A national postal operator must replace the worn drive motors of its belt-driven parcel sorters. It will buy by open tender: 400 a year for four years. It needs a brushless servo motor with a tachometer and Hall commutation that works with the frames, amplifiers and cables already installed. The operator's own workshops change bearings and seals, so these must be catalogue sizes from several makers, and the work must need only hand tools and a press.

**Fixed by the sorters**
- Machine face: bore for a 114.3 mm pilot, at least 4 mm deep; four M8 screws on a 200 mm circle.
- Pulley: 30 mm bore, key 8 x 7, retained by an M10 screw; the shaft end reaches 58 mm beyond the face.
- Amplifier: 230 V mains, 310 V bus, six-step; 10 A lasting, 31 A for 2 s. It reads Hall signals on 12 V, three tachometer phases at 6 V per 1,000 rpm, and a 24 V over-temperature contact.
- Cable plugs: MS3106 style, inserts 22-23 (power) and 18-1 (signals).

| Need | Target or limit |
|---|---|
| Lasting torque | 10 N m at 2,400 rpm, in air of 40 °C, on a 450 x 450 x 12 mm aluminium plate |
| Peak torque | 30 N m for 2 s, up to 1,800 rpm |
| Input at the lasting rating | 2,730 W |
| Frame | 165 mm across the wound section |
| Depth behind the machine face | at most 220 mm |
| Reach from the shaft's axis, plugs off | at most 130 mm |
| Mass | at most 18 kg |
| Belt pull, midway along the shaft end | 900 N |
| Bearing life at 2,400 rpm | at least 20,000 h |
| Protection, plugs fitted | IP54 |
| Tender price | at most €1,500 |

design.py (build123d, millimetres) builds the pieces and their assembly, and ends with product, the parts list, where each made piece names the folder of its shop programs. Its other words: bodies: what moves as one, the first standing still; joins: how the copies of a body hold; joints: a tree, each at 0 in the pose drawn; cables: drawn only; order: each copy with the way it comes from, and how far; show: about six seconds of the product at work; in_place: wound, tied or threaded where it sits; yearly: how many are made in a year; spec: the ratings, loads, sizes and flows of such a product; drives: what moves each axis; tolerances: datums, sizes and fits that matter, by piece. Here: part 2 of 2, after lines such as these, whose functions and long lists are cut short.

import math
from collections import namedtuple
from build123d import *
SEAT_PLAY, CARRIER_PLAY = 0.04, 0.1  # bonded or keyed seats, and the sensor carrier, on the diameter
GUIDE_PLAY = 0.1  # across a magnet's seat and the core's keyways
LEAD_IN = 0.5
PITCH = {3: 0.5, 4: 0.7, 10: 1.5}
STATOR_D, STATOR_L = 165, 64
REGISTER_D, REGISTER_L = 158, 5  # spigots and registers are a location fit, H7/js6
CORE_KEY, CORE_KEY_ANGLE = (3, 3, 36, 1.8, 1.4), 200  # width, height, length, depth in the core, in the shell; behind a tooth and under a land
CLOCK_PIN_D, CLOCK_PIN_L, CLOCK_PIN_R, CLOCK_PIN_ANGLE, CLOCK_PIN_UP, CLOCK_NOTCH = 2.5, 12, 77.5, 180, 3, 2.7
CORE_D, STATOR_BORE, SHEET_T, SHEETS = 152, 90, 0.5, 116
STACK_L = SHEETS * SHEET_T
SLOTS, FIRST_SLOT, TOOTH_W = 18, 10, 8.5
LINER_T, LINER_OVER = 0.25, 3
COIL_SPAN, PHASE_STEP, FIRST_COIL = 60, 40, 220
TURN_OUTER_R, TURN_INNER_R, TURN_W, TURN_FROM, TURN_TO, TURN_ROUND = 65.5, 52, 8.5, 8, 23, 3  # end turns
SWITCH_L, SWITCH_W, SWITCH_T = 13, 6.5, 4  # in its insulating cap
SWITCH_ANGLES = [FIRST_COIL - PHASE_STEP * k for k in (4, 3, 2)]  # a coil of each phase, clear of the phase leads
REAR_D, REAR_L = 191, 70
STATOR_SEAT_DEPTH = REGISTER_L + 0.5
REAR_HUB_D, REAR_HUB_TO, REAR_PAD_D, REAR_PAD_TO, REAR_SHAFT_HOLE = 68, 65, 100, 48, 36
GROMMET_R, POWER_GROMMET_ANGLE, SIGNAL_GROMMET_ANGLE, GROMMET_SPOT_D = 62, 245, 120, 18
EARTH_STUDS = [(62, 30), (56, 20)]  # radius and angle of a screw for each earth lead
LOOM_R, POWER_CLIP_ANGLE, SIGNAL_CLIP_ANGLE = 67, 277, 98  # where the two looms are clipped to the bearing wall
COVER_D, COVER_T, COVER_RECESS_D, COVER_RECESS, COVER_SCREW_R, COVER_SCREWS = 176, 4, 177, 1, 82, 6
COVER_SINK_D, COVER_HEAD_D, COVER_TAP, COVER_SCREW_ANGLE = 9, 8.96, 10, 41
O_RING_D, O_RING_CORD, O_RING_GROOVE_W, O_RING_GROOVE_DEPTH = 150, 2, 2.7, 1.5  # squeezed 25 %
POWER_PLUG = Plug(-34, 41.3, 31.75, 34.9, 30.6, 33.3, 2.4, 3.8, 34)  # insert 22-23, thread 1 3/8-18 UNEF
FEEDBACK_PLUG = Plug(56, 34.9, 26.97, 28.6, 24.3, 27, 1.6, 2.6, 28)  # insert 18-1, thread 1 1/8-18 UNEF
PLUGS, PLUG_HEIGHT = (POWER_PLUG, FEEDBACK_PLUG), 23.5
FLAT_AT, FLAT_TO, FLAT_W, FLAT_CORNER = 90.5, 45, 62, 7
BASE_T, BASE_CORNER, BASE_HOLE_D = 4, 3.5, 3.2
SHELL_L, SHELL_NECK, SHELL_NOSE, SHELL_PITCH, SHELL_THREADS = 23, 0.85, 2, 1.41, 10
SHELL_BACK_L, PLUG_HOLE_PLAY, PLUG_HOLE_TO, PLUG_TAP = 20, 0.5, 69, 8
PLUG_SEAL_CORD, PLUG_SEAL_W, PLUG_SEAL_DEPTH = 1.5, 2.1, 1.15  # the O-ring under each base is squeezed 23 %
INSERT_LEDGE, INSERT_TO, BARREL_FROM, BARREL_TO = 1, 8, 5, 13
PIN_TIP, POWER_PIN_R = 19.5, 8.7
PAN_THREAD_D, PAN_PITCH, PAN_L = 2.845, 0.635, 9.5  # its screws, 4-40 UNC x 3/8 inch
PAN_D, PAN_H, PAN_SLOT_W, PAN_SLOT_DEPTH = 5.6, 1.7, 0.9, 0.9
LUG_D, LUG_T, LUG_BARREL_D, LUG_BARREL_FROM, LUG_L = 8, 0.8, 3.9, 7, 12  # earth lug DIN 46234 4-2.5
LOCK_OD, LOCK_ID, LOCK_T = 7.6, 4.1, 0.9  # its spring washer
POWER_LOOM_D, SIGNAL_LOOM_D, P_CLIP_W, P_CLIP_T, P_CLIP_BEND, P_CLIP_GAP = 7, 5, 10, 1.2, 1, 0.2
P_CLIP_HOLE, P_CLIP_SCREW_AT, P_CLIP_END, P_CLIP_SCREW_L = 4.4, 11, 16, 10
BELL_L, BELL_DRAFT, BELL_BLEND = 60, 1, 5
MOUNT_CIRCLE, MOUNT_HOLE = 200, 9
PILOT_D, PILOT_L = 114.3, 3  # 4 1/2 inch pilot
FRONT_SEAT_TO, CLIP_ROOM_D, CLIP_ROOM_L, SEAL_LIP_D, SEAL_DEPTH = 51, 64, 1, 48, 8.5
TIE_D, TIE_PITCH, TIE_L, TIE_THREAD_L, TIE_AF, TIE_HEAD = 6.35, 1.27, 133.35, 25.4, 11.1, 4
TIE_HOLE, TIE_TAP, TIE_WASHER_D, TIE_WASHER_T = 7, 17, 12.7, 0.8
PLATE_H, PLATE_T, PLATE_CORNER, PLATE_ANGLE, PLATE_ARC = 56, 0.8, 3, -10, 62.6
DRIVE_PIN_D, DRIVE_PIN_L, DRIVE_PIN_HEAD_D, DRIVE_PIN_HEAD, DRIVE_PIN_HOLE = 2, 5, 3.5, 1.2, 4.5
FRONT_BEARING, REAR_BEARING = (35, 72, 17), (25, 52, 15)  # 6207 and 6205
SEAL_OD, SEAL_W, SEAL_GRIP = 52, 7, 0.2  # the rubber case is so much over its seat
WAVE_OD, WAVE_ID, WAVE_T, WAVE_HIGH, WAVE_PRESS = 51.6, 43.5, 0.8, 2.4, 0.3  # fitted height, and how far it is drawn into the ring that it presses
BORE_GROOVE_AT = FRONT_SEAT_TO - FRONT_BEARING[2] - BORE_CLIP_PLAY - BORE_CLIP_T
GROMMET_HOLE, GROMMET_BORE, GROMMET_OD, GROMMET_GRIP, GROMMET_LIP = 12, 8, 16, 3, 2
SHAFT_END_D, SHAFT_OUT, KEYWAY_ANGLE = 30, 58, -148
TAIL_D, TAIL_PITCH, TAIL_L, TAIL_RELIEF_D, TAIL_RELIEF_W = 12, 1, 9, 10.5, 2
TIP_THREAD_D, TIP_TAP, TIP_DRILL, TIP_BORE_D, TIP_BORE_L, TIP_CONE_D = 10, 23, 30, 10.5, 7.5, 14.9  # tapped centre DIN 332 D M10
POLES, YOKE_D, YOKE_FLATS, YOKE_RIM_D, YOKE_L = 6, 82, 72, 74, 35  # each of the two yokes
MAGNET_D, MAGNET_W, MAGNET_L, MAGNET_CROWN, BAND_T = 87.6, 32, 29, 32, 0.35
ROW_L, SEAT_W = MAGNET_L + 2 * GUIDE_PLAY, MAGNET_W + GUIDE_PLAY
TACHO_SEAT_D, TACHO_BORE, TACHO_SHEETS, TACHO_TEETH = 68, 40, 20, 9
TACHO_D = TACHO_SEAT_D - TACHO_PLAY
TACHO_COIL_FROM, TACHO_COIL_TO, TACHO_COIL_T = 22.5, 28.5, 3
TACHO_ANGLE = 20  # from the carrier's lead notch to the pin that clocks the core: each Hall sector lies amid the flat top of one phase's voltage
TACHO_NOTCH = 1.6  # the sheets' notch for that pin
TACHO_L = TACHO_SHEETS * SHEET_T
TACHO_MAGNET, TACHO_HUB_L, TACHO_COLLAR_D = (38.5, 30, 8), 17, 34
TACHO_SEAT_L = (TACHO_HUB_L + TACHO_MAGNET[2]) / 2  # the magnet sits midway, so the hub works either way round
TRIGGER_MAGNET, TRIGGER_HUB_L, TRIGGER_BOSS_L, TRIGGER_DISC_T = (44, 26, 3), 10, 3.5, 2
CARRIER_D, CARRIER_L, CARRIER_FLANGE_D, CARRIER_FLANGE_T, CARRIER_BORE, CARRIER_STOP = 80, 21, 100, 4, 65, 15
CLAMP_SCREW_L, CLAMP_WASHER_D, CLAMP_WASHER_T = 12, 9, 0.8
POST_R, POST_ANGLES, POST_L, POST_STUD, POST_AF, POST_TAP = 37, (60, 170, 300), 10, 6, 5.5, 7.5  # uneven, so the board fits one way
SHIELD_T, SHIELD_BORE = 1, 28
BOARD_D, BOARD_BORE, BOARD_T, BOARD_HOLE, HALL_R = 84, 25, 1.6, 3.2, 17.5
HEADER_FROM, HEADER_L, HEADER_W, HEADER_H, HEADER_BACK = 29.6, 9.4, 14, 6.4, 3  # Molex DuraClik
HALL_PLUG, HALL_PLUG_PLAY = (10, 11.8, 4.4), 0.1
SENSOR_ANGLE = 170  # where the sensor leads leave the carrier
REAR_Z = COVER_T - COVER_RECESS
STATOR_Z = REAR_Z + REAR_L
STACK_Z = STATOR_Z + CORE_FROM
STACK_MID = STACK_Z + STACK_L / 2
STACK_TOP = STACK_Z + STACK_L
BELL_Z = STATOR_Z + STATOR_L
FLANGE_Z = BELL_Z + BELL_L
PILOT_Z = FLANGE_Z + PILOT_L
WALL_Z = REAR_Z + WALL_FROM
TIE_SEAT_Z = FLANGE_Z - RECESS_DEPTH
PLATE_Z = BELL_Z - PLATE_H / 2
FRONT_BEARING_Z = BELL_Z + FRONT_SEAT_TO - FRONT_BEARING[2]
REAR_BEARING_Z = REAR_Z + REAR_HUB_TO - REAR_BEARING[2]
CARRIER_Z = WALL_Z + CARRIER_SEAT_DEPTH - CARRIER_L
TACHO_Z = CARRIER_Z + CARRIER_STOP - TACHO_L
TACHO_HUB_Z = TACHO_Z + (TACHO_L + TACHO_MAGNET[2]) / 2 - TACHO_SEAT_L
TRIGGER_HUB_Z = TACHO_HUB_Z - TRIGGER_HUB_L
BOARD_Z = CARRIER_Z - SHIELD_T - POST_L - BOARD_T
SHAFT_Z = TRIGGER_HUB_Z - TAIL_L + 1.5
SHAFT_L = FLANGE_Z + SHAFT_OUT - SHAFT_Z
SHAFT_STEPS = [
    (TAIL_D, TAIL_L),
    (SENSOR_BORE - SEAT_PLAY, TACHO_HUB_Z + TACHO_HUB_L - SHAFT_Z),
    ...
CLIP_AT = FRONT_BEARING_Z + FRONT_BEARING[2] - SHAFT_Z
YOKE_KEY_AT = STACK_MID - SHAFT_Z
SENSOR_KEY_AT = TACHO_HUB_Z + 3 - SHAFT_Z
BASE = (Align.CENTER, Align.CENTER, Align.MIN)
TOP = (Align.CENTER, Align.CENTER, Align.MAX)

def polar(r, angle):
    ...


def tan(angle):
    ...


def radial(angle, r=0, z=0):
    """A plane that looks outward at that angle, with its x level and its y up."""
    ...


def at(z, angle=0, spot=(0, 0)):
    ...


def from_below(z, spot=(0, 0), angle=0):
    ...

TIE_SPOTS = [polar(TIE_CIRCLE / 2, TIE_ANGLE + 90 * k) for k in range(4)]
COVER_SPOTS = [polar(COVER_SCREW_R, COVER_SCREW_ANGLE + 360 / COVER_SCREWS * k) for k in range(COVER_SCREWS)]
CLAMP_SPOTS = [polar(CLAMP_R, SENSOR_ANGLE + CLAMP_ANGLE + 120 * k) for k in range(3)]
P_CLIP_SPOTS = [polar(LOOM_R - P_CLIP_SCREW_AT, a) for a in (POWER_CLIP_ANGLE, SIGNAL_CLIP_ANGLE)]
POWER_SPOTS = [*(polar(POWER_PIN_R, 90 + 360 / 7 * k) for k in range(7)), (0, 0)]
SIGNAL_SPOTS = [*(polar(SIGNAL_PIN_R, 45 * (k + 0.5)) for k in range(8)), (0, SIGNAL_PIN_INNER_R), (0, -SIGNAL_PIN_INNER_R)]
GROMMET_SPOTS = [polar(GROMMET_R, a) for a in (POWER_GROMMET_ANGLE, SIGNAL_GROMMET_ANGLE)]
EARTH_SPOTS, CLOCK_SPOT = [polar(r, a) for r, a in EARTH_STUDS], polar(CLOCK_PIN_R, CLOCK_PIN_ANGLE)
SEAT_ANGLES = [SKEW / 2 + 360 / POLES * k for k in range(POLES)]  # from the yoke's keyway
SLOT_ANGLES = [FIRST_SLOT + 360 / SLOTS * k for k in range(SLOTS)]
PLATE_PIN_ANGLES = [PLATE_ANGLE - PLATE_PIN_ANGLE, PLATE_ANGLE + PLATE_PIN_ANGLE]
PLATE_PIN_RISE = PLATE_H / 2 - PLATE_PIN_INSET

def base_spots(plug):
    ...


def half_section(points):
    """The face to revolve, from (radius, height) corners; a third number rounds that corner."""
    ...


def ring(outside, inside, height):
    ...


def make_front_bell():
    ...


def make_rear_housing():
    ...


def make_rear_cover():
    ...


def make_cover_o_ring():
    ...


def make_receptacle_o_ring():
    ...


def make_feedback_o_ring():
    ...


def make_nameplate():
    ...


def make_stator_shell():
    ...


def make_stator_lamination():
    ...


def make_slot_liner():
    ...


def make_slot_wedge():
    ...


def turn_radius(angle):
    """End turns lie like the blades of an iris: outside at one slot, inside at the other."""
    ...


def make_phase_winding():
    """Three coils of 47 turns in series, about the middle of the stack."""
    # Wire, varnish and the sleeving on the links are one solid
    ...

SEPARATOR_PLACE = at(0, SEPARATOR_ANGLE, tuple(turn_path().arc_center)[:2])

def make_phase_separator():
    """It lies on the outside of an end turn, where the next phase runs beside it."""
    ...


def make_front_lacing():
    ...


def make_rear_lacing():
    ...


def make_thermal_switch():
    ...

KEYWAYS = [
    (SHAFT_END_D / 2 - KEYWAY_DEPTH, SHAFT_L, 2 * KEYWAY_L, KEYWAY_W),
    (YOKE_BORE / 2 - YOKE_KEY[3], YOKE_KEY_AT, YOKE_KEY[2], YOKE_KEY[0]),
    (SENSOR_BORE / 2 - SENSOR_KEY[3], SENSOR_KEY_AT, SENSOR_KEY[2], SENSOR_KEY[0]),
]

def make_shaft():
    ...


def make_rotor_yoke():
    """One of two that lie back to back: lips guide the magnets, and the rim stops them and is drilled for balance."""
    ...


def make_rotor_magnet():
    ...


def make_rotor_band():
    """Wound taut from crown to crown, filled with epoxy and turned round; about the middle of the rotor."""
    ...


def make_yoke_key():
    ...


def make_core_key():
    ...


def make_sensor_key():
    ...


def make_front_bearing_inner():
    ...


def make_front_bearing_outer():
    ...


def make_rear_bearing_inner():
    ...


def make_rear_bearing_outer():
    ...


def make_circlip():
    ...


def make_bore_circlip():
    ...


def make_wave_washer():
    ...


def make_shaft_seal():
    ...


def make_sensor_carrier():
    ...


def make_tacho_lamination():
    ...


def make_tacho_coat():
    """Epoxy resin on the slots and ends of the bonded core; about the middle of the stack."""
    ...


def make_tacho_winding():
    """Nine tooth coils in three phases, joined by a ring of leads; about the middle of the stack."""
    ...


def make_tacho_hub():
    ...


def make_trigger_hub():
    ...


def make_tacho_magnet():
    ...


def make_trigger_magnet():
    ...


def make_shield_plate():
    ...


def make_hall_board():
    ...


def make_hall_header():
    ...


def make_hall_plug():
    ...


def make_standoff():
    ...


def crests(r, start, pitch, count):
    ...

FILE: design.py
def plug_shell(plug):
    r, start = plug.thread / 2, SHELL_L - SHELL_NOSE - SHELL_THREADS * SHELL_PITCH
    bore, insert, back, neck = plug.bore / 2, plug.bore / 2 - INSERT_LEDGE, plug.back / 2, r - SHELL_NECK
    with BuildPart() as shell:
        with BuildSketch():
            RectangleRounded(plug.side, plug.side, BASE_CORNER)
            Circle(bore, mode=Mode.SUBTRACT)
            with Locations(*base_spots(plug)):
                Circle(BASE_HOLE_D / 2, mode=Mode.SUBTRACT)
        extrude(amount=BASE_T)
        revolve(half_section([
            (insert, -SHELL_BACK_L), (back - LEAD_IN, -SHELL_BACK_L), (back, LEAD_IN - SHELL_BACK_L), (back, 0), (neck, 0), (neck, start - 0.6),
            *crests(r, start, SHELL_PITCH, SHELL_THREADS), (neck, SHELL_L - SHELL_NOSE / 2), (neck, SHELL_L), (bore, SHELL_L), (bore, INSERT_TO), (insert, INSERT_TO),
        ]), Axis.Z)
        with Locations((0, -bore, INSERT_TO)):
            Cylinder(1.3, SHELL_L - INSERT_TO - 1.5, align=BASE)  # polarising key
    return shell.part


def plug_insert(plug, spots):
    """Each crimp lies deep in a cavity of its own."""
    with BuildPart() as insert:
        with Locations((0, 0, -SHELL_BACK_L)):
            Cylinder(plug.bore / 2 - INSERT_LEDGE, SHELL_BACK_L + INSERT_TO, align=BASE)
        with Locations(*[from_below(-SHELL_BACK_L, spot) for spot in spots]):
            CounterBoreHole(plug.pin / 2, plug.barrel / 2, SHELL_BACK_L - BARREL_FROM)
    return insert.part


def plug_contact(plug):
    with BuildPart() as pin:
        with Locations((0, 0, -BARREL_FROM)):
            Cylinder(plug.pin / 2, BARREL_FROM + PIN_TIP, align=BASE)
            fillet(pin.edges().group_by(Axis.Z)[-1], 0.45 * plug.pin)
            Cylinder(plug.barrel / 2, BARREL_TO - BARREL_FROM, align=TOP)  # crimp barrel
    return pin.part


def make_receptacle_shell():
    return plug_shell(POWER_PLUG)


def make_receptacle_insert():
    return plug_insert(POWER_PLUG, POWER_SPOTS)


def make_contact_pin():
    return plug_contact(POWER_PLUG)


def make_feedback_shell():
    return plug_shell(FEEDBACK_PLUG)


def make_feedback_insert():
    return plug_insert(FEEDBACK_PLUG, SIGNAL_SPOTS)


def make_feedback_pin():
    return plug_contact(FEEDBACK_PLUG)


def make_grommet():
    with BuildPart() as grommet:
        with Locations((0, 0, -GROMMET_LIP / 2), (0, 0, GROMMET_GRIP + GROMMET_LIP / 2)):
            Cylinder(GROMMET_OD / 2, GROMMET_LIP)
        fillet(grommet.edges().filter_by(GeomType.CIRCLE), 0.4 * GROMMET_LIP)
        Cylinder(GROMMET_HOLE / 2, GROMMET_GRIP, align=BASE)
        Hole(GROMMET_BORE / 2)
    return grommet.part


def p_clip(loom):
    """The loom runs along y, over the origin."""
    loop, bend = (loom + P_CLIP_T) / 2, P_CLIP_BEND + P_CLIP_T / 2
    middle, upper = loop + P_CLIP_T / 2, 1.5 * P_CLIP_T + P_CLIP_GAP
    fall = math.degrees(math.asin((middle - upper - bend) / (loop + bend)))
    bend_at = polar(loop + bend, fall)[0]
    with BuildPart() as clip:
        with BuildLine(Plane.XZ) as path:
            Line((P_CLIP_END, P_CLIP_T / 2), (0, P_CLIP_T / 2))
            CenterArc((0, middle), loop, -90, -270 - fall)
            CenterArc((bend_at, upper + bend), bend, 180 - fall, 90 + fall)
            Line((bend_at, upper), (P_CLIP_END, upper))
        with BuildSketch(Plane((P_CLIP_END, 0, P_CLIP_T / 2), x_dir=(0, 1, 0), z_dir=(-1, 0, 0))):
            Rectangle(P_CLIP_W, P_CLIP_T)
        sweep(path=path.line)
        with Locations((P_CLIP_SCREW_AT, 0)):
            Hole(P_CLIP_HOLE / 2)
        fillet(clip.edges().filter_by(Axis.Z).group_by(Axis.X)[-1], 0.4 * P_CLIP_W)
    return clip.part


def make_loom_clip():
    return p_clip(SIGNAL_LOOM_D)


def make_power_clip():
    return p_clip(POWER_LOOM_D)


def make_earth_lug():
    with BuildPart() as lug:
        with BuildSketch():
            Circle(LUG_D / 2)
            Rectangle(LUG_BARREL_FROM + 0.6, 0.85 * LUG_BARREL_D, align=(Align.MIN, Align.CENTER))
            Circle(4.3 / 2, mode=Mode.SUBTRACT)
        extrude(amount=LUG_T)
        with BuildSketch(Plane.YZ.offset(LUG_BARREL_FROM)):
            with Locations((0, LUG_BARREL_D / 2 + 0.05)):
                Circle(LUG_BARREL_D / 2)
                Circle(LUG_BARREL_D / 2 - LUG_T, mode=Mode.SUBTRACT)
        extrude(amount=LUG_L - LUG_BARREL_FROM)
    return lug.part


# ---------------------------------------------------------------- fasteners


def make_tie_bolt():
    r, start = TIE_D / 2, TIE_THREAD_L - TIE_L
    shown = int((TIE_SEAT_Z + TIE_WASHER_T + start - REAR_Z - REAR_L) / TIE_PITCH)
    with BuildPart() as bolt:
        with BuildSketch():
            RegularPolygon(TIE_AF / 2, 6, major_radius=False)
        extrude(amount=TIE_HEAD)
        Cone(TIE_AF / 2 + TIE_HEAD / tan(30), 0.48 * TIE_AF, TIE_HEAD, align=BASE, mode=Mode.INTERSECT)
        revolve(half_section([(0, -TIE_L), (r - 0.7, -TIE_L), (r, 0.7 - TIE_L), *crests(r, start - shown * TIE_PITCH, TIE_PITCH, shown), (r, 0), (0, 0)]), Axis.Z)
    return bolt.part


def make_tie_washer():
    return ring(TIE_WASHER_D, TIE_HOLE - 0.2, TIE_WASHER_T)


def cap_screw(d, length, head_d, key):
    with BuildPart() as screw:
        Cylinder(head_d / 2, d, align=BASE)
        Cylinder(d / 2, length, align=TOP)
        chamfer(screw.edges().group_by(Axis.Z)[0] + screw.edges().group_by(Axis.Z)[-1], 0.1 * d)
        with BuildSketch(Plane.XY.offset(d)):
            RegularPolygon(key / 2, 6, major_radius=False)
        extrude(amount=-0.55 * d, mode=Mode.SUBTRACT)
    return screw.part


def washer_screw(length):
    with BuildPart() as screw:
        with Locations((0, 0, CLAMP_WASHER_T)):
            add(cap_screw(4, length, 7, 3))
        Cylinder(CLAMP_WASHER_D / 2, CLAMP_WASHER_T, align=BASE)  # captive
    return screw.part


def make_clamp_screw():
    return washer_screw(CLAMP_SCREW_L)


def make_clip_screw():
    return washer_screw(P_CLIP_SCREW_L)


def make_earth_screw():
    return cap_screw(4, 8, 7, 3)


def make_lock_washer():  # pressed flat
    with BuildPart() as washer:
        add(ring(LOCK_OD, LOCK_ID, LOCK_T))
        with Locations(Location((LOCK_OD / 2, 0, LOCK_T / 2), (30, 0, 0))):
            Box(LOCK_OD, 0.3, 4 * LOCK_T, mode=Mode.SUBTRACT)
    return washer.part


def make_receptacle_screw():
    with BuildPart() as screw:
        Cylinder(PAN_D / 2, PAN_H, align=BASE)
        fillet(screw.edges().group_by(Axis.Z)[-1], 2 / 3 * PAN_H)
        Cylinder(PAN_THREAD_D / 2, PAN_L, align=TOP)
        chamfer(screw.edges().group_by(Axis.Z)[0], 0.3)
        with Locations((0, 0, PAN_H)):
            Box(PAN_D, PAN_SLOT_W, PAN_SLOT_DEPTH, align=TOP, mode=Mode.SUBTRACT)
    return screw.part


def make_board_screw():
    return cap_screw(3, 6, 5.5, 2.5)


def make_cover_screw():
    with BuildPart() as screw:
        revolve(half_section([(0, 0), (COVER_HEAD_D / 2, 0), (2, 2 - COVER_HEAD_D / 2), (2, -11.6), (1.6, -12), (0, -12)]), Axis.Z)
        with BuildSketch():
            RegularPolygon(2.5 / 2, 6, major_radius=False)
        extrude(amount=-1.8, mode=Mode.SUBTRACT)
    return screw.part


def make_sensor_nut():
    with BuildPart() as nut:
        with BuildSketch():
            RegularPolygon(18 / 2, 6, major_radius=False)
            Circle(TAIL_D / 2, mode=Mode.SUBTRACT)
        extrude(amount=6)
    return nut.part


def make_clock_pin():
    with BuildPart() as pin:
        Cylinder(CLOCK_PIN_D / 2, CLOCK_PIN_L, align=TOP)
        chamfer(pin.edges().filter_by(GeomType.CIRCLE), 0.3)
        Hole(0.3 * CLOCK_PIN_D)
        Box(0.12 * CLOCK_PIN_D, CLOCK_PIN_D, CLOCK_PIN_L, align=(Align.CENTER, Align.MAX, Align.MAX), mode=Mode.SUBTRACT)
    return pin.part


def make_drive_pin():
    r, head = DRIVE_PIN_D / 2, DRIVE_PIN_HEAD_D / 2
    with BuildPart() as pin:
        with BuildSketch(Plane.XZ):
            with BuildLine():
                TangentArc((0, DRIVE_PIN_HEAD), (head, 0), tangent=(1, 0))
                Polyline((head, 0), (r, 0), (r, 0.6 - DRIVE_PIN_L), (0.75 * r, -DRIVE_PIN_L), (0, -DRIVE_PIN_L), (0, DRIVE_PIN_HEAD))
            make_face()
        revolve(axis=Axis.Z)
    return pin.part


# ---------------------------------------------------------------- places


LACING_ANGLES = [FIRST_COIL + PHASE_STEP * (k + 0.5) for k in range(SLOTS // 2)]
COIL_ANGLES = [FIRST_COIL + PHASE_STEP * k for k in range(SLOTS // 2)]
TURN_LEVELS = [STACK_MID + way * (STACK_L + TURN_FROM + TURN_TO) / 2 for way in (1, -1)]
YOKES = [at(STACK_MID, KEYWAY_ANGLE), from_below(STACK_MID, angle=KEYWAY_ANGLE)]
POWER_PLACE, FEEDBACK_PLACE = (radial(plug.angle, FLAT_AT, REAR_Z + PLUG_HEIGHT).location for plug in PLUGS)
BOARD_POSTS = [polar(POST_R, SENSOR_ANGLE + a) for a in POST_ANGLES]
TOOTH_ANGLE = SENSOR_ANGLE + TACHO_ANGLE

if __name__ == "__main__":
    lamination, tacho_sheet = make_stator_lamination(), make_tacho_lamination()
    liner, wedge, phase, magnet = make_slot_liner(), make_slot_wedge(), make_phase_winding(), make_rotor_magnet()
    front_tie, rear_tie, separator, switch = make_front_lacing(), make_rear_lacing(), make_phase_separator(), make_thermal_switch()
    bolt, bolt_washer, drive_pin, clock_pin = make_tie_bolt(), make_tie_washer(), make_drive_pin(), make_clock_pin()
    contact_pin, feedback_pin, standoff = make_contact_pin(), make_feedback_pin(), make_standoff()
    m4x12, m4x10, m3x6, sunk_m4 = make_clamp_screw(), make_clip_screw(), make_board_screw(), make_cover_screw()
    pan_screw, yoke, grommet = make_receptacle_screw(), make_rotor_yoke(), make_grommet()
    lug, lock_washer, m4x8 = make_earth_lug(), make_lock_washer(), make_earth_screw()
    assembly = Compound(children=[
        at(REAR_Z) * make_rear_housing(),  # Rear housing-1
        at(BELL_Z) * make_front_bell(),  # Front bell-1
        at(STATOR_Z) * make_stator_shell(),  # Stator shell-1
        *[at(STACK_Z + k * SHEET_T, CORE_KEY_ANGLE) * lamination for k in range(SHEETS)],  # Stator lamination
        radial(CORE_KEY_ANGLE, CORE_D / 2 - CORE_KEY[3], STACK_MID).location * Rot(0, 0, 90) * make_core_key(),  # Core key-1
        *[at(STACK_Z - LINER_OVER, a) * liner for a in SLOT_ANGLES],  # Slot liner
        *[at(STACK_Z - LINER_OVER, a) * wedge for a in SLOT_ANGLES],  # Slot wedge
        *[at(STACK_MID, a) * phase for a in COIL_ANGLES[:3]],  # Phase winding
        *[at(z, a) * SEPARATOR_PLACE * separator for z in TURN_LEVELS for a in COIL_ANGLES],  # Phase separator
        *[at(STACK_TOP + TURN_FROM, a, polar(turn_radius(0), a)) * front_tie for a in LACING_ANGLES],  # Front lacing
        *[at(STACK_Z - TURN_TO, a, polar(turn_radius(0), a)) * rear_tie for a in LACING_ANGLES],  # Rear lacing
        *[at(STACK_Z - TURN_FROM, a, polar(turn_radius(0), a)) * switch for a in SWITCH_ANGLES],  # Thermal switch
        at(STATOR_Z - STATOR_SEAT_DEPTH + CLOCK_PIN_UP, 0, CLOCK_SPOT) * clock_pin,  # Clocking pin-1
        from_below(BELL_Z + STATOR_SEAT_DEPTH - CLOCK_PIN_UP, CLOCK_SPOT) * clock_pin,  # Clocking pin-2
        *[at(TIE_SEAT_Z, 0, spot) * bolt_washer for spot in TIE_SPOTS],  # Tie bolt washer
        *[at(TIE_SEAT_Z + TIE_WASHER_T, 30, spot) * bolt for spot in TIE_SPOTS],  # Tie bolt, thread lock
        at(PLATE_Z, PLATE_ANGLE) * make_nameplate(),  # Nameplate-1
        *[radial(a, STATOR_D / 2 + PLATE_T, PLATE_Z + z * PLATE_PIN_RISE).location * drive_pin for z in (1, -1) for a in PLATE_PIN_ANGLES],  # Drive pin
        at(SHAFT_Z, KEYWAY_ANGLE) * make_shaft(),  # Shaft-1
        radial(KEYWAY_ANGLE, KEYWAYS[1][0], SHAFT_Z + YOKE_KEY_AT).location * Rot(0, 0, 90) * make_yoke_key(),  # Yoke key-1
        *[place * yoke for place in YOKES],  # Rotor yoke
        *[place * at(ROW_L - MAGNET_L, a, polar(YOKE_FLATS / 2, a)) * magnet for place in YOKES for a in SEAT_ANGLES],  # Rotor magnet
        at(STACK_MID, KEYWAY_ANGLE) * make_rotor_band(),  # Rotor band-1
        at(FRONT_BEARING_Z) * make_front_bearing_inner(),  # Front bearing inner-1
        at(FRONT_BEARING_Z) * make_front_bearing_outer(),  # Front bearing outer-1
        at(REAR_BEARING_Z) * make_rear_bearing_inner(),  # Rear bearing inner-1
        at(REAR_BEARING_Z) * make_rear_bearing_outer(),  # Rear bearing outer-1
        at(SHAFT_Z + CLIP_AT) * make_circlip(),  # Circlip-1
        at(REAR_BEARING_Z - WAVE_HIGH) * make_wave_washer(),  # Wave washer-1
        at(BELL_Z + BORE_GROOVE_AT) * make_bore_circlip(),  # Bore circlip-1
        from_below(PILOT_Z - SEAL_DEPTH + SEAL_W) * make_shaft_seal(),  # Shaft seal-1
        at(CARRIER_Z, SENSOR_ANGLE) * make_sensor_carrier(),  # Sensor carrier-1
        *[from_below(CARRIER_Z + CARRIER_L - CARRIER_FLANGE_T, spot) * m4x12 for spot in CLAMP_SPOTS],  # Clamp screw, thread lock
        radial(TOOTH_ANGLE, TACHO_D / 2 - TACHO_NOTCH + GUIDE_PLAY + CLOCK_PIN_L, TACHO_Z + TACHO_L / 2).location * clock_pin,  # Clocking pin-3
        *[at(TACHO_Z + k * SHEET_T, TOOTH_ANGLE) * tacho_sheet for k in range(TACHO_SHEETS)],  # Tachometer lamination
        at(TACHO_Z + TACHO_L / 2, TOOTH_ANGLE) * make_tacho_coat(),  # Tachometer insulation-1
        at(TACHO_Z + TACHO_L / 2, TOOTH_ANGLE) * make_tacho_winding(),  # Tachometer winding-1
        radial(KEYWAY_ANGLE, KEYWAYS[2][0], SHAFT_Z + SENSOR_KEY_AT).location * Rot(0, 0, 90) * make_sensor_key(),  # Sensor key-1
        at(TACHO_HUB_Z, KEYWAY_ANGLE) * make_tacho_hub(),  # Tachometer hub-1
        at(TACHO_HUB_Z + TACHO_SEAT_L - TACHO_MAGNET[2]) * make_tacho_magnet(),  # Tachometer magnet-1
        at(TRIGGER_HUB_Z, KEYWAY_ANGLE) * make_trigger_hub(),  # Trigger hub-1
        at(TRIGGER_HUB_Z + TRIGGER_BOSS_L - TRIGGER_MAGNET[2]) * make_trigger_magnet(),  # Trigger magnet-1
        from_below(TRIGGER_HUB_Z) * make_sensor_nut(),  # Sensor nut, thread lock-1
        at(CARRIER_Z - SHIELD_T, SENSOR_ANGLE) * make_shield_plate(),  # Shield plate-1
        *[from_below(CARRIER_Z - SHIELD_T, spot) * standoff for spot in BOARD_POSTS],  # Standoff, thread lock
        at(BOARD_Z, SENSOR_ANGLE) * make_hall_board(),  # Hall sensor board-1
        at(BOARD_Z + BOARD_T, SENSOR_ANGLE) * Pos(HEADER_FROM, 0) * make_hall_header(),  # Hall header-1
        at(BOARD_Z + BOARD_T + HEADER_H / 2, SENSOR_ANGLE) * Pos(HEADER_FROM + HEADER_BACK, 0) * make_hall_plug(),  # Hall plug-1
        *[from_below(BOARD_Z, spot) * m3x6 for spot in BOARD_POSTS],  # Board screw, thread lock
        *[at(WALL_Z, 0, spot) * grommet for spot in GROMMET_SPOTS],  # Grommet
        *[from_below(WALL_Z, polar(r, a), a - 90) * lug for r, a in EARTH_STUDS],  # Earth lug
        *[from_below(WALL_Z - LUG_T, spot) * lock_washer for spot in EARTH_SPOTS],  # Earth lock washer
        *[from_below(WALL_Z - LUG_T - LOCK_T, spot) * m4x8 for spot in EARTH_SPOTS],  # Earth screw
        from_below(WALL_Z, polar(LOOM_R, POWER_CLIP_ANGLE), POWER_CLIP_ANGLE + 180) * make_power_clip(),  # Power loom clip-1
        from_below(WALL_Z, polar(LOOM_R, SIGNAL_CLIP_ANGLE), SIGNAL_CLIP_ANGLE + 180) * make_loom_clip(),  # Loom clip-1
        *[from_below(WALL_Z - 2 * P_CLIP_T - P_CLIP_GAP, spot) * m4x10 for spot in P_CLIP_SPOTS],  # Clip screw, thread lock
        POWER_PLACE * at(-PLUG_SEAL_DEPTH / 2) * make_receptacle_o_ring(),  # Receptacle O-ring-1
        POWER_PLACE * make_receptacle_shell(),  # Receptacle shell-1
        POWER_PLACE * make_receptacle_insert(),  # Receptacle insert-1
        *[POWER_PLACE * Pos(*spot) * contact_pin for spot in POWER_SPOTS],  # Contact pin
        *[POWER_PLACE * at(BASE_T, 45, spot) * pan_screw for spot in base_spots(POWER_PLUG)],  # Receptacle screw, thread lock
        FEEDBACK_PLACE * at(-PLUG_SEAL_DEPTH / 2) * make_feedback_o_ring(),  # Feedback O-ring-1
        FEEDBACK_PLACE * make_feedback_shell(),  # Feedback receptacle shell-1
        FEEDBACK_PLACE * make_feedback_insert(),  # Feedback receptacle insert-1
        *[FEEDBACK_PLACE * Pos(*spot) * feedback_pin for spot in SIGNAL_SPOTS],  # Feedback contact pin
        *[FEEDBACK_PLACE * at(BASE_T, 45, spot) * pan_screw for spot in base_spots(FEEDBACK_PLUG)],  # Receptacle screw, thread lock
        at(COVER_T + O_RING_GROOVE_DEPTH / 2) * make_cover_o_ring(),  # Cover O-ring-1
        at(0) * make_rear_cover(),  # Rear cover-1
        *[from_below((COVER_SINK_D - COVER_HEAD_D) / 2, spot) * sunk_m4 for spot in COVER_SPOTS],  # Cover screw, thread lock
    ])


def copies(name, count):
    return [f"{name}-{k + 1}" for k in range(count)]


def made(folder, material, finish, **more):
    return {"folder": folder, "material": material, "finish": finish, **more}


def bought(name, material, finish, grams, **more):
    return {"bought": name, "material": material, "finish": finish, "grams": grams, **more}


def screw_thread(d, pitch, length):
    return {"male": True, "d": d, "pitch": pitch, "from": [0, 0, 0], "to": [0, 0, -length]}


def fit(d, z, size, **more):
    return {"at": [0, d / 2, z], "size": size, **more}


def put(names, way, travel):
    return {"put": [names] if isinstance(names, str) else names, "from": list(way), "travel": travel}


def outward(angle):
    return (*polar(1, angle), 0)


UP, DOWN = (0, 0, 1), (0, 0, -1)
BLACK, OLIVE = "#2c2c2b paint", "#57503a metal"
CORE = copies("Stator lamination", SHEETS)
TACHO_CORE = copies("Tachometer lamination", TACHO_SHEETS)
PHASES, MAGNETS = copies("Phase winding", 3), copies("Rotor magnet", 2 * POLES)
LINERS, WEDGES = copies("Slot liner", SLOTS), copies("Slot wedge", SLOTS)
LACINGS = copies("Front lacing", SLOTS // 2), copies("Rear lacing", SLOTS // 2)

SEPARATORS, SWITCHES = copies("Phase separator", SLOTS), copies("Thermal switch", len(SWITCH_ANGLES))
RECEPTACLE_PARTS = ["Receptacle shell-1", "Receptacle insert-1", *copies("Contact pin", len(POWER_SPOTS))]
FEEDBACK_PARTS = ["Feedback receptacle shell-1", "Feedback receptacle insert-1", *copies("Feedback contact pin", len(SIGNAL_SPOTS))]
PLUG_SCREWS = copies("Receptacle screw, thread lock", 8)
PLATING = "conductive olive zinc-nickel with trivalent passivation (RoHS)"
RECEPTACLE_NAME = f"box mounting receptacle, MS3452 style, 22-23P, {PLATING}, 8 crimp pins of size 12 for 23 A, 500 V, to 175 C"
FEEDBACK_NAME = f"box mounting receptacle, MS3452 style, 18-1P, {PLATING}, 10 crimp pins of size 16-22 (reduced barrel for 0.14 to 0.38 mm2), to 175 C"
FRONT_BEARING_NAME = "shielded ball bearing 6207-2Z C3, 35 x 72 x 17, polyurea grease to 150 C"
REAR_BEARING_NAME = "shielded ball bearing 6205-2Z C3, 25 x 52 x 15, polyurea grease to 150 C"
ARAMID = "card"  # calendered aramid paper, insulation class H (180 C)


def papers(phase, side):
    """The separators of one phase's end turns, laid in from outside (0) or from the bore (180)."""
    return [put(paper, outward(a + PHASE_STEP / 2 + side), 15) for paper, a in list(zip(SEPARATORS, 2 * COIL_ANGLES))[phase::3]]


def beside(angle, r, aside, z, out=0, onward=0, up=0):
    """A cable's point and heading in the motor's polar terms, a little to the side of that angle's line."""
    (ux, uy), (vx, vy) = polar(1, angle), polar(1, angle + 90)
    return ["stator", [r * ux + aside * vx, r * uy + aside * vy, z], [out * ux + onward * vx, out * uy + onward * vy, up]]


def wire(d, colour, *points):
    return {"d": d, "finish": f"{colour} plastic", "through": list(points)}


POWER_WIRE, SIGNAL_WIRE = 2.2, 1.1  # PTFE leads of 2 and 0.25 mm2 (0.35 from the Hall plug)
POWER_BEND, SIGNAL_BEND = 8, 4.5  # their tightest bends
EARTH_WIRE, EARTH_BEND = 3, 11  # FEP leads of 2.5 mm2
POWER_LAY, SIGNAL_LAY = 2.3, 1.9  # how far the leads lie from a loom's middle
TURNS_Z, RUN_Z = STACK_Z - TURN_TO, STACK_Z - TURN_TO - 2.4
STARTS = [a - COIL_SPAN / 2 for a in COIL_ANGLES[:3]]
ENDS = [a + 5 * COIL_SPAN for a in STARTS]
SWITCH_R, SWITCH_Z, SWITCH_LEADS = turn_radius(0) + SWITCH_L / 2, STACK_Z - TURN_FROM + SWITCH_T / 2, 1.3
HALL_PLUG_TO, HALL_Z = HEADER_FROM + HEADER_BACK + HALL_PLUG[0], BOARD_Z + BOARD_T + HEADER_H / 2
TACHO_LEAD_Z = TACHO_Z - TACHO_COIL_T


def to_contact(plug, spot, side, bend):
    """Round the sensor room from one side, and straight into the back of a receptacle; leads that go further turn further in."""
    back, z, further = FLAT_AT - SHELL_BACK_L - 1, REAR_Z + PLUG_HEIGHT + spot[1], (POWER_PIN_R - side * spot[0]) / 2
    turn = beside(plug.angle, back - bend - further, spot[0] + side * (bend + further), z, 0, -side)
    return [turn, *[beside(plug.angle, r, spot[0], z, 1) for r in (back, FLAT_AT - BARREL_TO)]]


def to_grommet(angle, place, side, bend):
    """Along the bearing wall from one side, and in a quarter turn down to that place (outward, aside) in a grommet."""
    r = GROMMET_R + place[0]
    return [beside(angle, r, place[1] + side * bend, RUN_Z, 0, -side), beside(angle, r, place[1], RUN_Z - bend, up=-1)]


def from_grommet(angle, place, way, bend):
    """Out of the grommet, and in a quarter turn onward round the sensor room."""
    r, z = GROMMET_R + place[0], WALL_Z - GROMMET_LIP
    return [beside(angle, r, place[1], z, up=-1), beside(angle, r, way * bend, z - bend + way * place[1], 0, way)]


def through_clip(angle, loom, way, place):
    """Straight through a clip, at that place (outward, up) in its loom."""
    z = WALL_Z - P_CLIP_T - loom / 2 + place[1]
    return [beside(angle, LOOM_R + place[0], way * end * P_CLIP_W / 2, z, 0, way) for end in (-1, 1)]


def phase_lead(k, colour, lay, pin):
    """The middle phase drops straight into the grommet, and the others come to it under the end turns."""
    place, side = polar(POWER_LAY, lay), k - 1
    start = [beside(POWER_GROMMET_ANGLE, GROMMET_R + place[0], place[1], TURNS_Z, up=-1)]
    if side:
        start = [beside(STARTS[k], TURN_OUTER_R + place[0], 0, TURNS_Z - POWER_WIRE / 2, 0, -side, -0.2), *to_grommet(POWER_GROMMET_ANGLE, place, side, POWER_BEND)]
    return wire(
        POWER_WIRE, colour, *start, *from_grommet(POWER_GROMMET_ANGLE, place, 1, POWER_BEND + POWER_LAY),
        *through_clip(POWER_CLIP_ANGLE, POWER_LOOM_D, 1, place), *to_contact(POWER_PLUG, POWER_SPOTS[pin], -1, POWER_BEND),
    )


def star_link(a, b):
    z, middle = TURNS_Z - POWER_WIRE / 2, beside((a + b) / 2, TURN_INNER_R + 2, 0, RUN_Z, 0, 1)
    return wire(POWER_WIRE, "black", beside(a, TURN_INNER_R, 0, z, 0.3, 1, -0.2), middle, beside(b, TURN_INNER_R, 0, z, -0.3, 1, 0.2))


def earth_lead(r, angle, pin):
    """Each is crimped alone in a lug of its own."""
    barrel = [beside(angle, r, -s, WALL_Z - LUG_BARREL_D / 2, 0, -1) for s in (LUG_L, LUG_L + 2)]
    return wire(EARTH_WIRE, "green", *barrel, *to_contact(POWER_PLUG, POWER_SPOTS[pin], 1, EARTH_BEND))


def from_switch(angle, side, way, lane=0):
    """Out of a thermal switch, down past the end turns, and onward along the bearing wall."""
    r, aside = SWITCH_R + SIGNAL_BEND, side * SWITCH_LEADS
    down = [beside(angle, r, aside, z, up=-1) for z in (SWITCH_Z - SIGNAL_BEND, RUN_Z + SIGNAL_BEND)]
    return [beside(angle, SWITCH_R, aside, SWITCH_Z, 1), *down, beside(angle, r + lane, aside + way * SIGNAL_BEND, RUN_Z, lane / 4, way)]


def switch_link(a, b):
    back = [[body, spot, [-v for v in way]] for body, spot, way in reversed(from_switch(b, -1, -1))]
    return wire(SIGNAL_WIRE, "yellow", *from_switch(a, 1, 1), *back)


def signal_loom(lay, pin):
    place = polar(SIGNAL_LAY, 360 / len(SIGNAL_SPOTS) * lay)
    return [*through_clip(SIGNAL_CLIP_ANGLE, SIGNAL_LOOM_D, -1, place), *to_contact(FEEDBACK_PLUG, SIGNAL_SPOTS[pin], 1, SIGNAL_BEND)]


def switch_lead(angle, side, lay, pin):
    place = (-side * SIGNAL_WIRE, 0)
    return wire(
        SIGNAL_WIRE, "yellow", *from_switch(angle, side, -side, -2), *to_grommet(SIGNAL_GROMMET_ANGLE, place, side, SIGNAL_BEND),
        *from_grommet(SIGNAL_GROMMET_ANGLE, place, -1, SIGNAL_BEND), *signal_loom(lay, pin),
    )


def sensor_lead(colour, r_from, aside, z, lay, pin):
    """Straight out from the carrier, and round the sensor room; leads that lie further from the clip turn further out."""
    r, bend = HALL_PLUG_TO + 2, 3 * SIGNAL_BEND + aside
    turn = beside(SENSOR_ANGLE, r + bend, aside - bend, z + SIGNAL_BEND, 0, -1, 0.3)
    return wire(SIGNAL_WIRE, colour, beside(SENSOR_ANGLE, r_from, aside, z, 1), beside(SENSOR_ANGLE, r, aside, z, 1), turn, *signal_loom(lay, pin))


CABLES = [
    phase_lead(0, "brown", 240, 4),
    phase_lead(0, "brown", 300, 3),
    phase_lead(1, "red", 180, 7),
    phase_lead(1, "red", 0, 2),
    phase_lead(2, "white", 120, 0),
    phase_lead(2, "white", 60, 1),
    *[star_link(a, b) for a, b in zip(ENDS, ENDS[1:])],
    earth_lead(*EARTH_STUDS[0], 5),
    earth_lead(*EARTH_STUDS[1], 6),
    # The thermal switches, in series
    switch_lead(SWITCH_ANGLES[0], -1, 5, 4),
    *[switch_link(a, b) for a, b in zip(SWITCH_ANGLES, SWITCH_ANGLES[1:])],
    switch_lead(SWITCH_ANGLES[-1], 1, 4, 3),
    # Tachometer phases
    *[sensor_lead("violet", TACHO_COIL_TO + 1, 1.6 * (k - 1), TACHO_LEAD_Z, lay, pin) for k, (lay, pin) in enumerate(((3, 2), (2, 1), (1, 0)))],
    # Hall supply, return and outputs
    *[sensor_lead(colour, HALL_PLUG_TO, 2 * (k - 2), HALL_Z, 6 + k, pin) for k, (colour, pin) in enumerate((("red", 5), ("black", 9), ("orange", 6), ("blue", 7), ("grey", 8)))],
]

product = {
    "name": "Brushless servo motor with tachometer and Hall sensors",
    "yearly": 400,
    "pieces": {
        "Rear housing": made("rear_housing", "aluminium A356", BLACK),
        "Front bell": made("front_bell", "aluminium A356", BLACK),
        "Stator shell": made("stator_shell", "cast iron", BLACK),
        "Stator lamination": made("stator_lamination", "electrical steel M400-50A", "steel"),
        "Slot liner": made("slot_liner", ARAMID, "cream plastic"),
        "Slot wedge": made("slot_wedge", ARAMID, "cream plastic"),
        "Phase separator": made("phase_separator", ARAMID, "cream plastic"),
        "Nameplate": made("nameplate", "aluminium 5052-H32", "#a83848 paint"),
        "Shaft": made("shaft", "steel C45", "bright steel", threads=[
            {"male": True, "d": TAIL_D, "pitch": TAIL_PITCH, "from": [0, 0, 0], "to": [0, 0, TAIL_L - TAIL_RELIEF_W]},
            {"male": False, "d": TIP_THREAD_D, "pitch": PITCH[TIP_THREAD_D], "from": [0, 0, SHAFT_L - TIP_BORE_L], "to": [0, 0, SHAFT_L - TIP_TAP]},
        ]),
        "Rotor yoke": made("rotor_yoke", "mild steel S235", "phosphated steel"),
        "Sensor carrier": made("sensor_carrier", "aluminium 6061-T6", "aluminium"),
        "Tachometer lamination": made("tacho_lamination", "electrical steel M400-50A", "steel"),
        "Tachometer hub": made("tacho_hub", "free-cutting steel 11SMnPb30", "blackened steel"),
        "Trigger hub": made("trigger_hub", "free-cutting steel 11SMnPb30", "blackened steel"),
        "Shield plate": made("shield_plate", "steel DC01", "zinc steel"),
        "Hall sensor board": made("hall_board", "FR4", "green plastic"),
        "Rear cover": made("rear_cover", "aluminium 5052-H32", BLACK),
        "Phase winding": bought("enamelled copper wire 1.4 mm, class H, 45.6 m, links in glass sleeving: motor winding of 3 x 47 turns, 10 A", "copper", "copper", 628),
        "Tachometer winding": bought("enamelled copper wire 0.315 mm, 37 m: tachometer winding of 9 x 100 turns", "copper", "copper", 26),
        "Tachometer insulation": bought("insulating epoxy resin, class F, 0.25 thick", "epoxy resin", "#3c6e50 plastic", 1.7),
        "Front lacing": bought("glass lacing tape 2.5 mm, class H, 75 long", "glass fibre", "cream fabric", 0.1, flexible=True),
        "Rear lacing": bought("glass lacing tape 2.5 mm, class H, 70 long", "glass fibre", "cream fabric", 0.1, flexible=True),
        "Rotor band": bought("glass banding tape in epoxy, three layers", "glass fibre", "#c9c08e plastic", 29),
        "Thermal switch": bought("bimetal winding thermal switch in a double aramid cap (reinforced insulation, 4 kV), opens at 150 C, 250 V 2.5 A", "steel", "white plastic", 1.5),
        "Rotor magnet": bought("samarium-cobalt loaf magnet 32 x 29 x 7.8, crown R32, Sm2Co17, Br 1.1 T", "samarium-cobalt", "dark grey steel", 50),
        "Tachometer magnet": bought("samarium-cobalt ring magnet 38.5 x 30 x 8, six poles round its rim, SmCo5, Br 0.85 T", "samarium-cobalt", "dark grey steel", 30),
        "Trigger magnet": bought("ferrite ring magnet 44 x 26 x 3, six poles on its face", "ferrite", "dark grey plastic", 14),
        "Front bearing inner": bought(FRONT_BEARING_NAME, "bearing steel 100Cr6", "bright steel", 90),
        "Front bearing outer": bought(FRONT_BEARING_NAME, "bearing steel 100Cr6", "bright steel", 200),
        "Rear bearing inner": bought(REAR_BEARING_NAME, "bearing steel 100Cr6", "bright steel", 40),
        "Rear bearing outer": bought(REAR_BEARING_NAME, "bearing steel 100Cr6", "bright steel", 90),
        "Circlip": bought("shaft circlip DIN 471 35 x 1.5, groove 33 x 1.6", "spring steel", "blackened spring steel", 4.1),
        "Bore circlip": bought("bore circlip DIN 472 72 x 2.5, groove 75 x 2.65", "spring steel", "blackened spring steel", 20.1),
        "Wave washer": bought("wave spring washer for bearing 6205, 51.6 x 43.5 x 0.8, free height 3.6, 190 N at 2.4", "spring steel", "bright steel", 3.8, flexible=True),
        "Shaft seal": bought("rotary shaft seal 35 x 52 x 7, type AS, FKM", "rubber", "black rubber", 17.9),
        "Yoke key": bought("parallel key DIN6885 A 12 x 8 x 63, steel C45", "steel C45", "bright steel", 45.3),
        "Core key": bought("parallel key DIN6885 A 3 x 3 x 36, steel C45", "steel C45", "bright steel", 2.5),
        "Sensor key": bought("parallel key DIN6885 A 5 x 5 x 20, steel C45", "steel C45", "bright steel", 3.7),
        "Clocking pin": bought("slotted spring pin ISO 8752 2.5 x 12, heavy duty, 4.38 kN", "spring steel", "oiled spring steel", 0.27, flexible=True),
        "Drive pin": bought("grooved pin 2 x 5, round head, steel, ISO 8746", "mild steel", "zinc steel", 0.17),
        "Tie bolt, thread lock": bought("hexagon head bolt 1/4-20 UNC x 5 1/4, grade 8", "steel", BLACK, 36, threads=[
            {"male": True, "d": TIE_D, "pitch": TIE_PITCH, "from": [0, 0, TIE_THREAD_L - TIE_L], "to": [0, 0, -TIE_L]},
        ]),
        "Tie bolt washer": bought("flat washer 1/4 inch, 12.7 x 0.8", "steel", "blackened steel", 0.6),
        "Clamp screw, thread lock": bought("socket cap screw M4 x 12 with captive washer, ISO 10644", "steel", "zinc steel", 2.3, threads=[
            screw_thread(4, PITCH[4], CLAMP_SCREW_L - CLAMP_WASHER_T),
        ]),
        "Clip screw, thread lock": bought("socket cap screw M4 x 10 with captive washer, ISO 10644", "steel", "zinc steel", 2.1, threads=[
            screw_thread(4, PITCH[4], P_CLIP_SCREW_L - CLAMP_WASHER_T),
        ]),
        "Earth screw": {"bought": "ISO4762 M4x8"},
        "Earth lock washer": bought("spring lock washer M4, DIN 127 B, 4.1 x 7.6 x 0.9", "spring steel", "zinc steel", 0.19),
        "Board screw, thread lock": {"bought": "ISO4762 M3x6"},
        "Receptacle screw, thread lock": bought("slotted pan head screw 4-40 UNC x 3/8", "steel", BLACK, 0.65, threads=[screw_thread(PAN_THREAD_D, PAN_PITCH, PAN_L)]),
        "Cover screw, thread lock": {"bought": "ISO10642 M4x12", "finish": "blackened steel"},
        "Cover O-ring": {"bought": "ORING 150x2", "material": "rubber FKM", "finish": "black rubber"},
        "Receptacle O-ring": {"bought": "ORING 34x1.5", "material": "rubber FKM", "finish": "black rubber"},
        "Feedback O-ring": {"bought": "ORING 28x1.5", "material": "rubber FKM", "finish": "black rubber"},
        "Sensor nut, thread lock": {"bought": "ISO4035 M12x1"},
        "Standoff, thread lock": bought("male-female hexagon standoff M3 x 10 + 6, 5.5 across flats, brass", "brass", "brass", 2.23, threads=[
            {"male": True, "d": 3, "pitch": PITCH[3], "from": [0, 0, -0.75], "to": [0, 0, -POST_STUD]},
            {"male": False, "d": 3, "pitch": PITCH[3], "from": [0, 0, POST_L], "to": [0, 0, POST_L - POST_STUD]},
        ]),
        "Grommet": bought("silicone grommet for a 12 mm hole, 12 x 8, 3 mm panel", "silicone", "black rubber", 1, flexible=True),
        "Loom clip": bought("ETFE P-clip 5 mm, 10 wide, M4, to 150 C", "ETFE", "blue plastic", 0.9, flexible=True),
        "Power loom clip": bought("ETFE P-clip 7 mm, 10 wide, M4, to 150 C", "ETFE", "blue plastic", 1, flexible=True),
        "Earth lug": bought("crimp ring terminal DIN 46234 for M4, bare, 1.5-2.5 mm2", "copper, tinned", "tin", 0.7),
        "Hall header": bought("keyed header Molex DuraClik 502352-0500, 5 ways, 3 A, to 125 C", "PA9T", "white plastic", 0.7),
        "Hall plug": bought("keyed latching plug Molex DuraClik ISL 560123-0500, 5 ways, 3 A, to 125 C", "PBT", "white plastic", 0.5),
        "Receptacle shell": bought(RECEPTACLE_NAME, "aluminium", OLIVE, 34),
        "Receptacle insert": bought(RECEPTACLE_NAME, "diallyl phthalate", "black plastic", 25),
        "Contact pin": bought(RECEPTACLE_NAME, "brass", "silver", 1.4),
        "Feedback receptacle shell": bought(FEEDBACK_NAME, "aluminium", OLIVE, 27),
        "Feedback receptacle insert": bought(FEEDBACK_NAME, "diallyl phthalate", "black plastic", 15),
        "Feedback contact pin": bought(FEEDBACK_NAME, "brass", "silver", 0.7),
    },
    "bodies": {
        "stator": ["Rear housing-1"],
        "rotor": [
            "Shaft-1", "Yoke key-1", "Rotor yoke-1", "Rotor yoke-2", *MAGNETS, "Rotor band-1", "Front bearing inner-1", "Rear bearing inner-1", "Circlip-1",
            "Sensor key-1", "Tachometer hub-1", "Tachometer magnet-1", "Trigger hub-1", "Trigger magnet-1", "Sensor nut, thread lock-1",
        ],
    },
    "joins": [
        *[[a, b, "glue"] for a, b in zip(CORE, CORE[1:])],  # bonding varnish on the sheets, cured under pressure
        *[[sheet, "Stator shell-1", "glue"] for sheet in CORE],
        *[[liner, CORE[SHEETS // 2], "glue"] for liner in LINERS],  # the varnish dip bonds them to every sheet
        *[[PHASES[round((STARTS[0] - a) * SLOTS / 360) % 3], piece, "glue"] for pieces in (LINERS, WEDGES) for a, piece in zip(SLOT_ANGLES, pieces)],
        *[[paper, PHASES[k % 3], "glue"] for k, paper in enumerate(SEPARATORS)],
        *[[tie, PHASES[k % 3], "tie"] for end in LACINGS for k, tie in enumerate(end)],
        *[[switch, PHASES[COIL_ANGLES.index(a + 360) % 3], "glue"] for a, switch in zip(SWITCH_ANGLES, SWITCHES)],
        ["Core key-1", "Stator shell-1", "glue"],
        *[[pin, piece, "press"] for pin, piece in zip(copies("Clocking pin", 3), ("Rear housing-1", "Front bell-1", "Sensor carrier-1"))],
        *[[pin, "Stator shell-1", "press"] for pin in copies("Drive pin", 4)],
        *[[yoke, "Shaft-1", "glue"] for yoke in copies("Rotor yoke", 2)],  # keyed as well
        *[[magnet, f"Rotor yoke-{k // POLES + 1}", "glue"] for k, magnet in enumerate(MAGNETS)],  # magnetised once balanced, a north pole over the keyway
        *[[magnet, "Rotor band-1", "glue"] for magnet in MAGNETS],
        ["Front bearing inner-1", "Shaft-1", "press"],
        ["Rear bearing inner-1", "Shaft-1", "press"],
        ["Circlip-1", "Shaft-1", "snap"],
        ["Bore circlip-1", "Front bell-1", "snap"],
        ["Shaft seal-1", "Front bell-1", "press"],
        *[[a, b, "glue"] for a, b in zip(TACHO_CORE, TACHO_CORE[1:])],  # bonding varnish
        *[[sheet, "Sensor carrier-1", "glue"] for sheet in TACHO_CORE],
        ["Tachometer insulation-1", TACHO_CORE[-1], "glue"],  # and to every other sheet
        ["Tachometer winding-1", "Tachometer insulation-1", "glue"],
        ["Tachometer magnet-1", "Tachometer hub-1", "glue"],  # in a jig, with the middle of a north pole over the keyway: the same either way round
        ["Trigger magnet-1", "Trigger hub-1", "glue"],  # in a jig, with a boundary of its poles over the keyway; turned over, the hub meets the shield
        ["Hall header-1", "Hall sensor board-1", "solder"],
        ["Hall plug-1", "Hall header-1", "snap"],
        *[[grommet, "Rear housing-1", "snap"] for grommet in copies("Grommet", 2)],
    ],
    "joints": [{"name": "shaft", "type": "hinge", "on": "stator", "moves": "rotor", "at": [0, 0, FRONT_BEARING_Z], "axis": [0, 0, 1]}],
    # All three phases drive the twelve magnets under the band
    "drives": [{"joint": "shaft", "by": [PHASES[0], "Rotor band-1"], "rated": 10, "peak": 30, "speed": 14400, "brake": False}],
    # The lasting rating holds in air of 40 C, on an aluminium plate 450 x 450 x 12: 214 W of loss put the frame at 96 C and the winding at 127 C.
    # Supplies, all from a six-step amplifier. The power receptacle carries only the phases and earth:
    #   310 V bus, two phases at a time, 10 A lasting and 31 A for two seconds: U, V and W, each on two leads and two pins (46 A lasting).
    #   The motor gives 1.03 N m an ampere, asks 308 V at rated speed and torque, and by estimate has its peak torque up to 1,780 rpm when hot (to be tested).
    #   Earth: two pins, each by a lead of 2.5 mm2 to its own lug and screw on the rear housing; bare seats carry it to the stator shell, bell, cover and both receptacles.
    # The feedback receptacle carries only low voltage, on a loom, grommet and clip of its own:
    #   12 V, 45 mA: the Hall board, by its keyed plug; its three outputs go to the amplifier's commutation inputs.
    #   Tachometer: needs no supply, and gives 6 V at 1,000 rpm; the amplifier's speed input reads its three phases in turn, by the Hall sector, against a star of resistors.
    #   24 V, 0.1 A stop circuit: through a thermal switch on each phase, any of which drops the amplifier's contactor. There is no brake or fan.
    # The mains fuses and the current limit are the amplifier's.
    "cables": CABLES,
    "order": [
        {"group": "wound core", "steps": [
            {"put": [CORE[0]]},
            *[put(sheet, UP, 10) for sheet in CORE[1:]],
            put("Core key-1", outward(CORE_KEY_ANGLE), 10),
            put(LINERS, UP, 75),
            put(WEDGES, UP, 75),  # the inserting machine draws wedges and coils in together
            {"put": [PHASES[0]], "in_place": "wound"},
            *papers(0, 0),
            *papers(2, 180),
            {"put": [PHASES[1]], "in_place": "wound"},
            *papers(1, 0),
            {"put": [PHASES[2]], "in_place": "wound"},
            *[put(switch, outward(a + 180), 25) for a, switch in zip(SWITCH_ANGLES, SWITCHES)],
            {"put": LACINGS[0] + LACINGS[1], "in_place": "tied"},  # then dipped in class H varnish and baked
        ]},
        {"group": "stator", "steps": [{"put": ["Stator shell-1"]}, put("@wound core", UP, 90)]},
        {"group": "bell", "steps": [
            {"put": ["Front bell-1"]},
            put("Clocking pin-2", DOWN, 15),
            put(["Front bearing inner-1", "Front bearing outer-1"], DOWN, 55),
            put("Bore circlip-1", DOWN, 35),
        ]},
        {"group": "rotor", "steps": [
            {"put": ["Shaft-1"]},
            put("Yoke key-1", outward(KEYWAY_ANGLE), 15),
            put("Rotor yoke-1", DOWN, 140),
            put("Rotor yoke-2", DOWN, 105),
            *[put(magnet, outward(KEYWAY_ANGLE + way * a), 15) for way, row in ((1, MAGNETS[:POLES]), (-1, MAGNETS[POLES:])) for a, magnet in zip(SEAT_ANGLES, row)],
            # Once banded, the rotor is balanced in two planes to ISO 21940 G2.5 (20 g mm a plane), with a half key, by drilling the yokes' rims
            {"put": ["Rotor band-1"], "in_place": "wound"},
            put(["Rear bearing inner-1", "Rear bearing outer-1"], DOWN, 70),
            put("@bell", UP, 125),  # pressed on by the inner ring, with a sleeve through the seal's seat
            put("Circlip-1", UP, 75),
            put("Shaft seal-1", UP, 70),  # over a sleeve that covers keyway and shoulder
        ]},
        {"group": "sensor carrier", "steps": [{"put": ["Sensor carrier-1"]}, put("Clocking pin-3", outward(TOOTH_ANGLE), 20)]},
        {"group": "tachometer stator", "steps": [
            {"put": [TACHO_CORE[0]]},
            *[put(sheet, UP, 10) for sheet in TACHO_CORE[1:]],
            {"put": ["Tachometer insulation-1"], "in_place": "poured"},
            {"put": ["Tachometer winding-1"], "in_place": "wound"},
            put("@sensor carrier", UP, 25),
        ]},
        {"group": "tachometer rotor", "steps": [{"put": ["Tachometer hub-1"]}, put("Tachometer magnet-1", DOWN, 20)]},
        {"group": "trigger", "steps": [{"put": ["Trigger hub-1"]}, put("Trigger magnet-1", DOWN, 10)]},
        {"group": "Hall board", "steps": [{"put": ["Hall sensor board-1"]}, put("Hall header-1", UP, 10)]},
        {"put": ["Rear housing-1"]},
        put(copies("Grommet", 2), DOWN, 50),
        put("Clocking pin-1", UP, 15),
        put("Wave washer-1", UP, 30),
        put("@stator", UP, 30),
        put("@rotor", UP, 160),
        put(copies("Tie bolt washer", 4), UP, 15),
        put(copies("Tie bolt, thread lock", 4), UP, 145),
        put("Sensor key-1", outward(KEYWAY_ANGLE), 10),
        put("@tachometer stator", DOWN, 50),
        put(copies("Clamp screw, thread lock", 3), DOWN, 55),  # tightened last, once the carrier is phased
        put("@tachometer rotor", DOWN, 45),
        put("Shield plate-1", DOWN, 25),
        put(copies("Standoff, thread lock", 3), DOWN, 30),
        put("@trigger", DOWN, 30),
        put("Sensor nut, thread lock-1", DOWN, 20),
        put("@Hall board", DOWN, 20),
        put(copies("Board screw, thread lock", 3), DOWN, 20),
        put(copies("Earth lug", 2), DOWN, 45),
        put(copies("Earth lock washer", 2), DOWN, 45),
        put(copies("Earth screw", 2), DOWN, 55),
        put("Receptacle O-ring-1", outward(POWER_PLUG.angle), 15),
        put(RECEPTACLE_PARTS, outward(POWER_PLUG.angle), 35),  # its pins come crimped on the tested leads, and click in from the sensor room
        put(PLUG_SCREWS[:4], outward(POWER_PLUG.angle), 35),
        put("Feedback O-ring-1", outward(FEEDBACK_PLUG.angle), 15),
        put(FEEDBACK_PARTS, outward(FEEDBACK_PLUG.angle), 35),  # likewise
        put(PLUG_SCREWS[4:], outward(FEEDBACK_PLUG.angle), 35),
        put("Hall plug-1", outward(SENSOR_ANGLE), 12),
        put(["Power loom clip-1", "Loom clip-1"], DOWN, 45),
        put(copies("Clip screw, thread lock", 2), DOWN, 55),
        put("Cover O-ring-1", DOWN, 10),
        put("Rear cover-1", DOWN, 10),
        put(copies("Cover screw, thread lock", COVER_SCREWS), DOWN, 20),
        put("Nameplate-1", outward(PLATE_ANGLE), 30),
        *[put(f"Drive pin-{k + 1}", outward(PLATE_PIN_ANGLES[k % 2]), 10) for k in range(4)],
    ],
    "show": [
        {"move": {"shaft": 90}, "seconds": 1},
        {"move": {"shaft": -90}, "seconds": 1.5},
        {"move": {"shaft": 1080}, "seconds": 3.5, "steady": True},
    ],
    "tolerances": {
        "Front bell": {"datums": [[STATOR_D / 2 - 2, 0, 0], [REGISTER_D / 2, 0, 2]], "features": [
            fit(REGISTER_D, 2, "H7"), fit(FRONT_BEARING[1], FRONT_SEAT_TO - 5, "H7", position=0.02, ra=0.8), fit(PILOT_D, BELL_L + 1, "h7", position=0.06),
        ]},
        "Rear housing": {"datums": [[REAR_D / 2 - 5, 0, REAR_L], [REGISTER_D / 2, 0, REAR_L - 2]], "features": [
            fit(REGISTER_D, REAR_L - 2, "H7"), fit(REAR_BEARING[1], REAR_HUB_TO - 5, "H7", position=0.02, ra=0.8),
        ]},
        "Stator shell": {"datums": [[STATOR_D / 2 - 2, 0, 0], [(CORE_D + SEAT_PLAY) / 2, 0, STATOR_L / 2]], "features": [
            fit(CORE_D + SEAT_PLAY, STATOR_L / 2, "H7"), *(fit(REGISTER_D, z, "js6", position=0.04) for z in (-1, STATOR_L + 1)),
        ]},
        "Shaft": {"features": [  # the journals are k5: js5 about their size as drawn
            *(fit(d, z - 10, "js5", ra=0.4) for d, z in (SHAFT_STEPS[3], SHAFT_STEPS[7])), fit(SHAFT_END_D, SHAFT_L - 10, "js6", position=0.02),
        ]},
    },
    "spec": {
        "grams": 16600,
        "volts": 230,  # the mains of the amplifier that feeds it
        "watts": 2730, "rpm": 2400, "ip": 54,
        "ambient": 115,  # the air round the Hall board when a thermal switch opens; it is 90 C at the lasting rating
        "mates": [["Front bell-1", f"PCD {MOUNT_CIRCLE}"], ["Shaft-1", f"M{TIP_THREAD_D}"]],
        "loads": [
            {"joint": "shaft", "newton_metres": 30},
            {"on": "Shaft-1", "newtons": 900, "way": [1, 0, 0], "at": [0, 0, FLANGE_Z + SHAFT_OUT / 2]},  # a belt's pull
        ],
    },
}
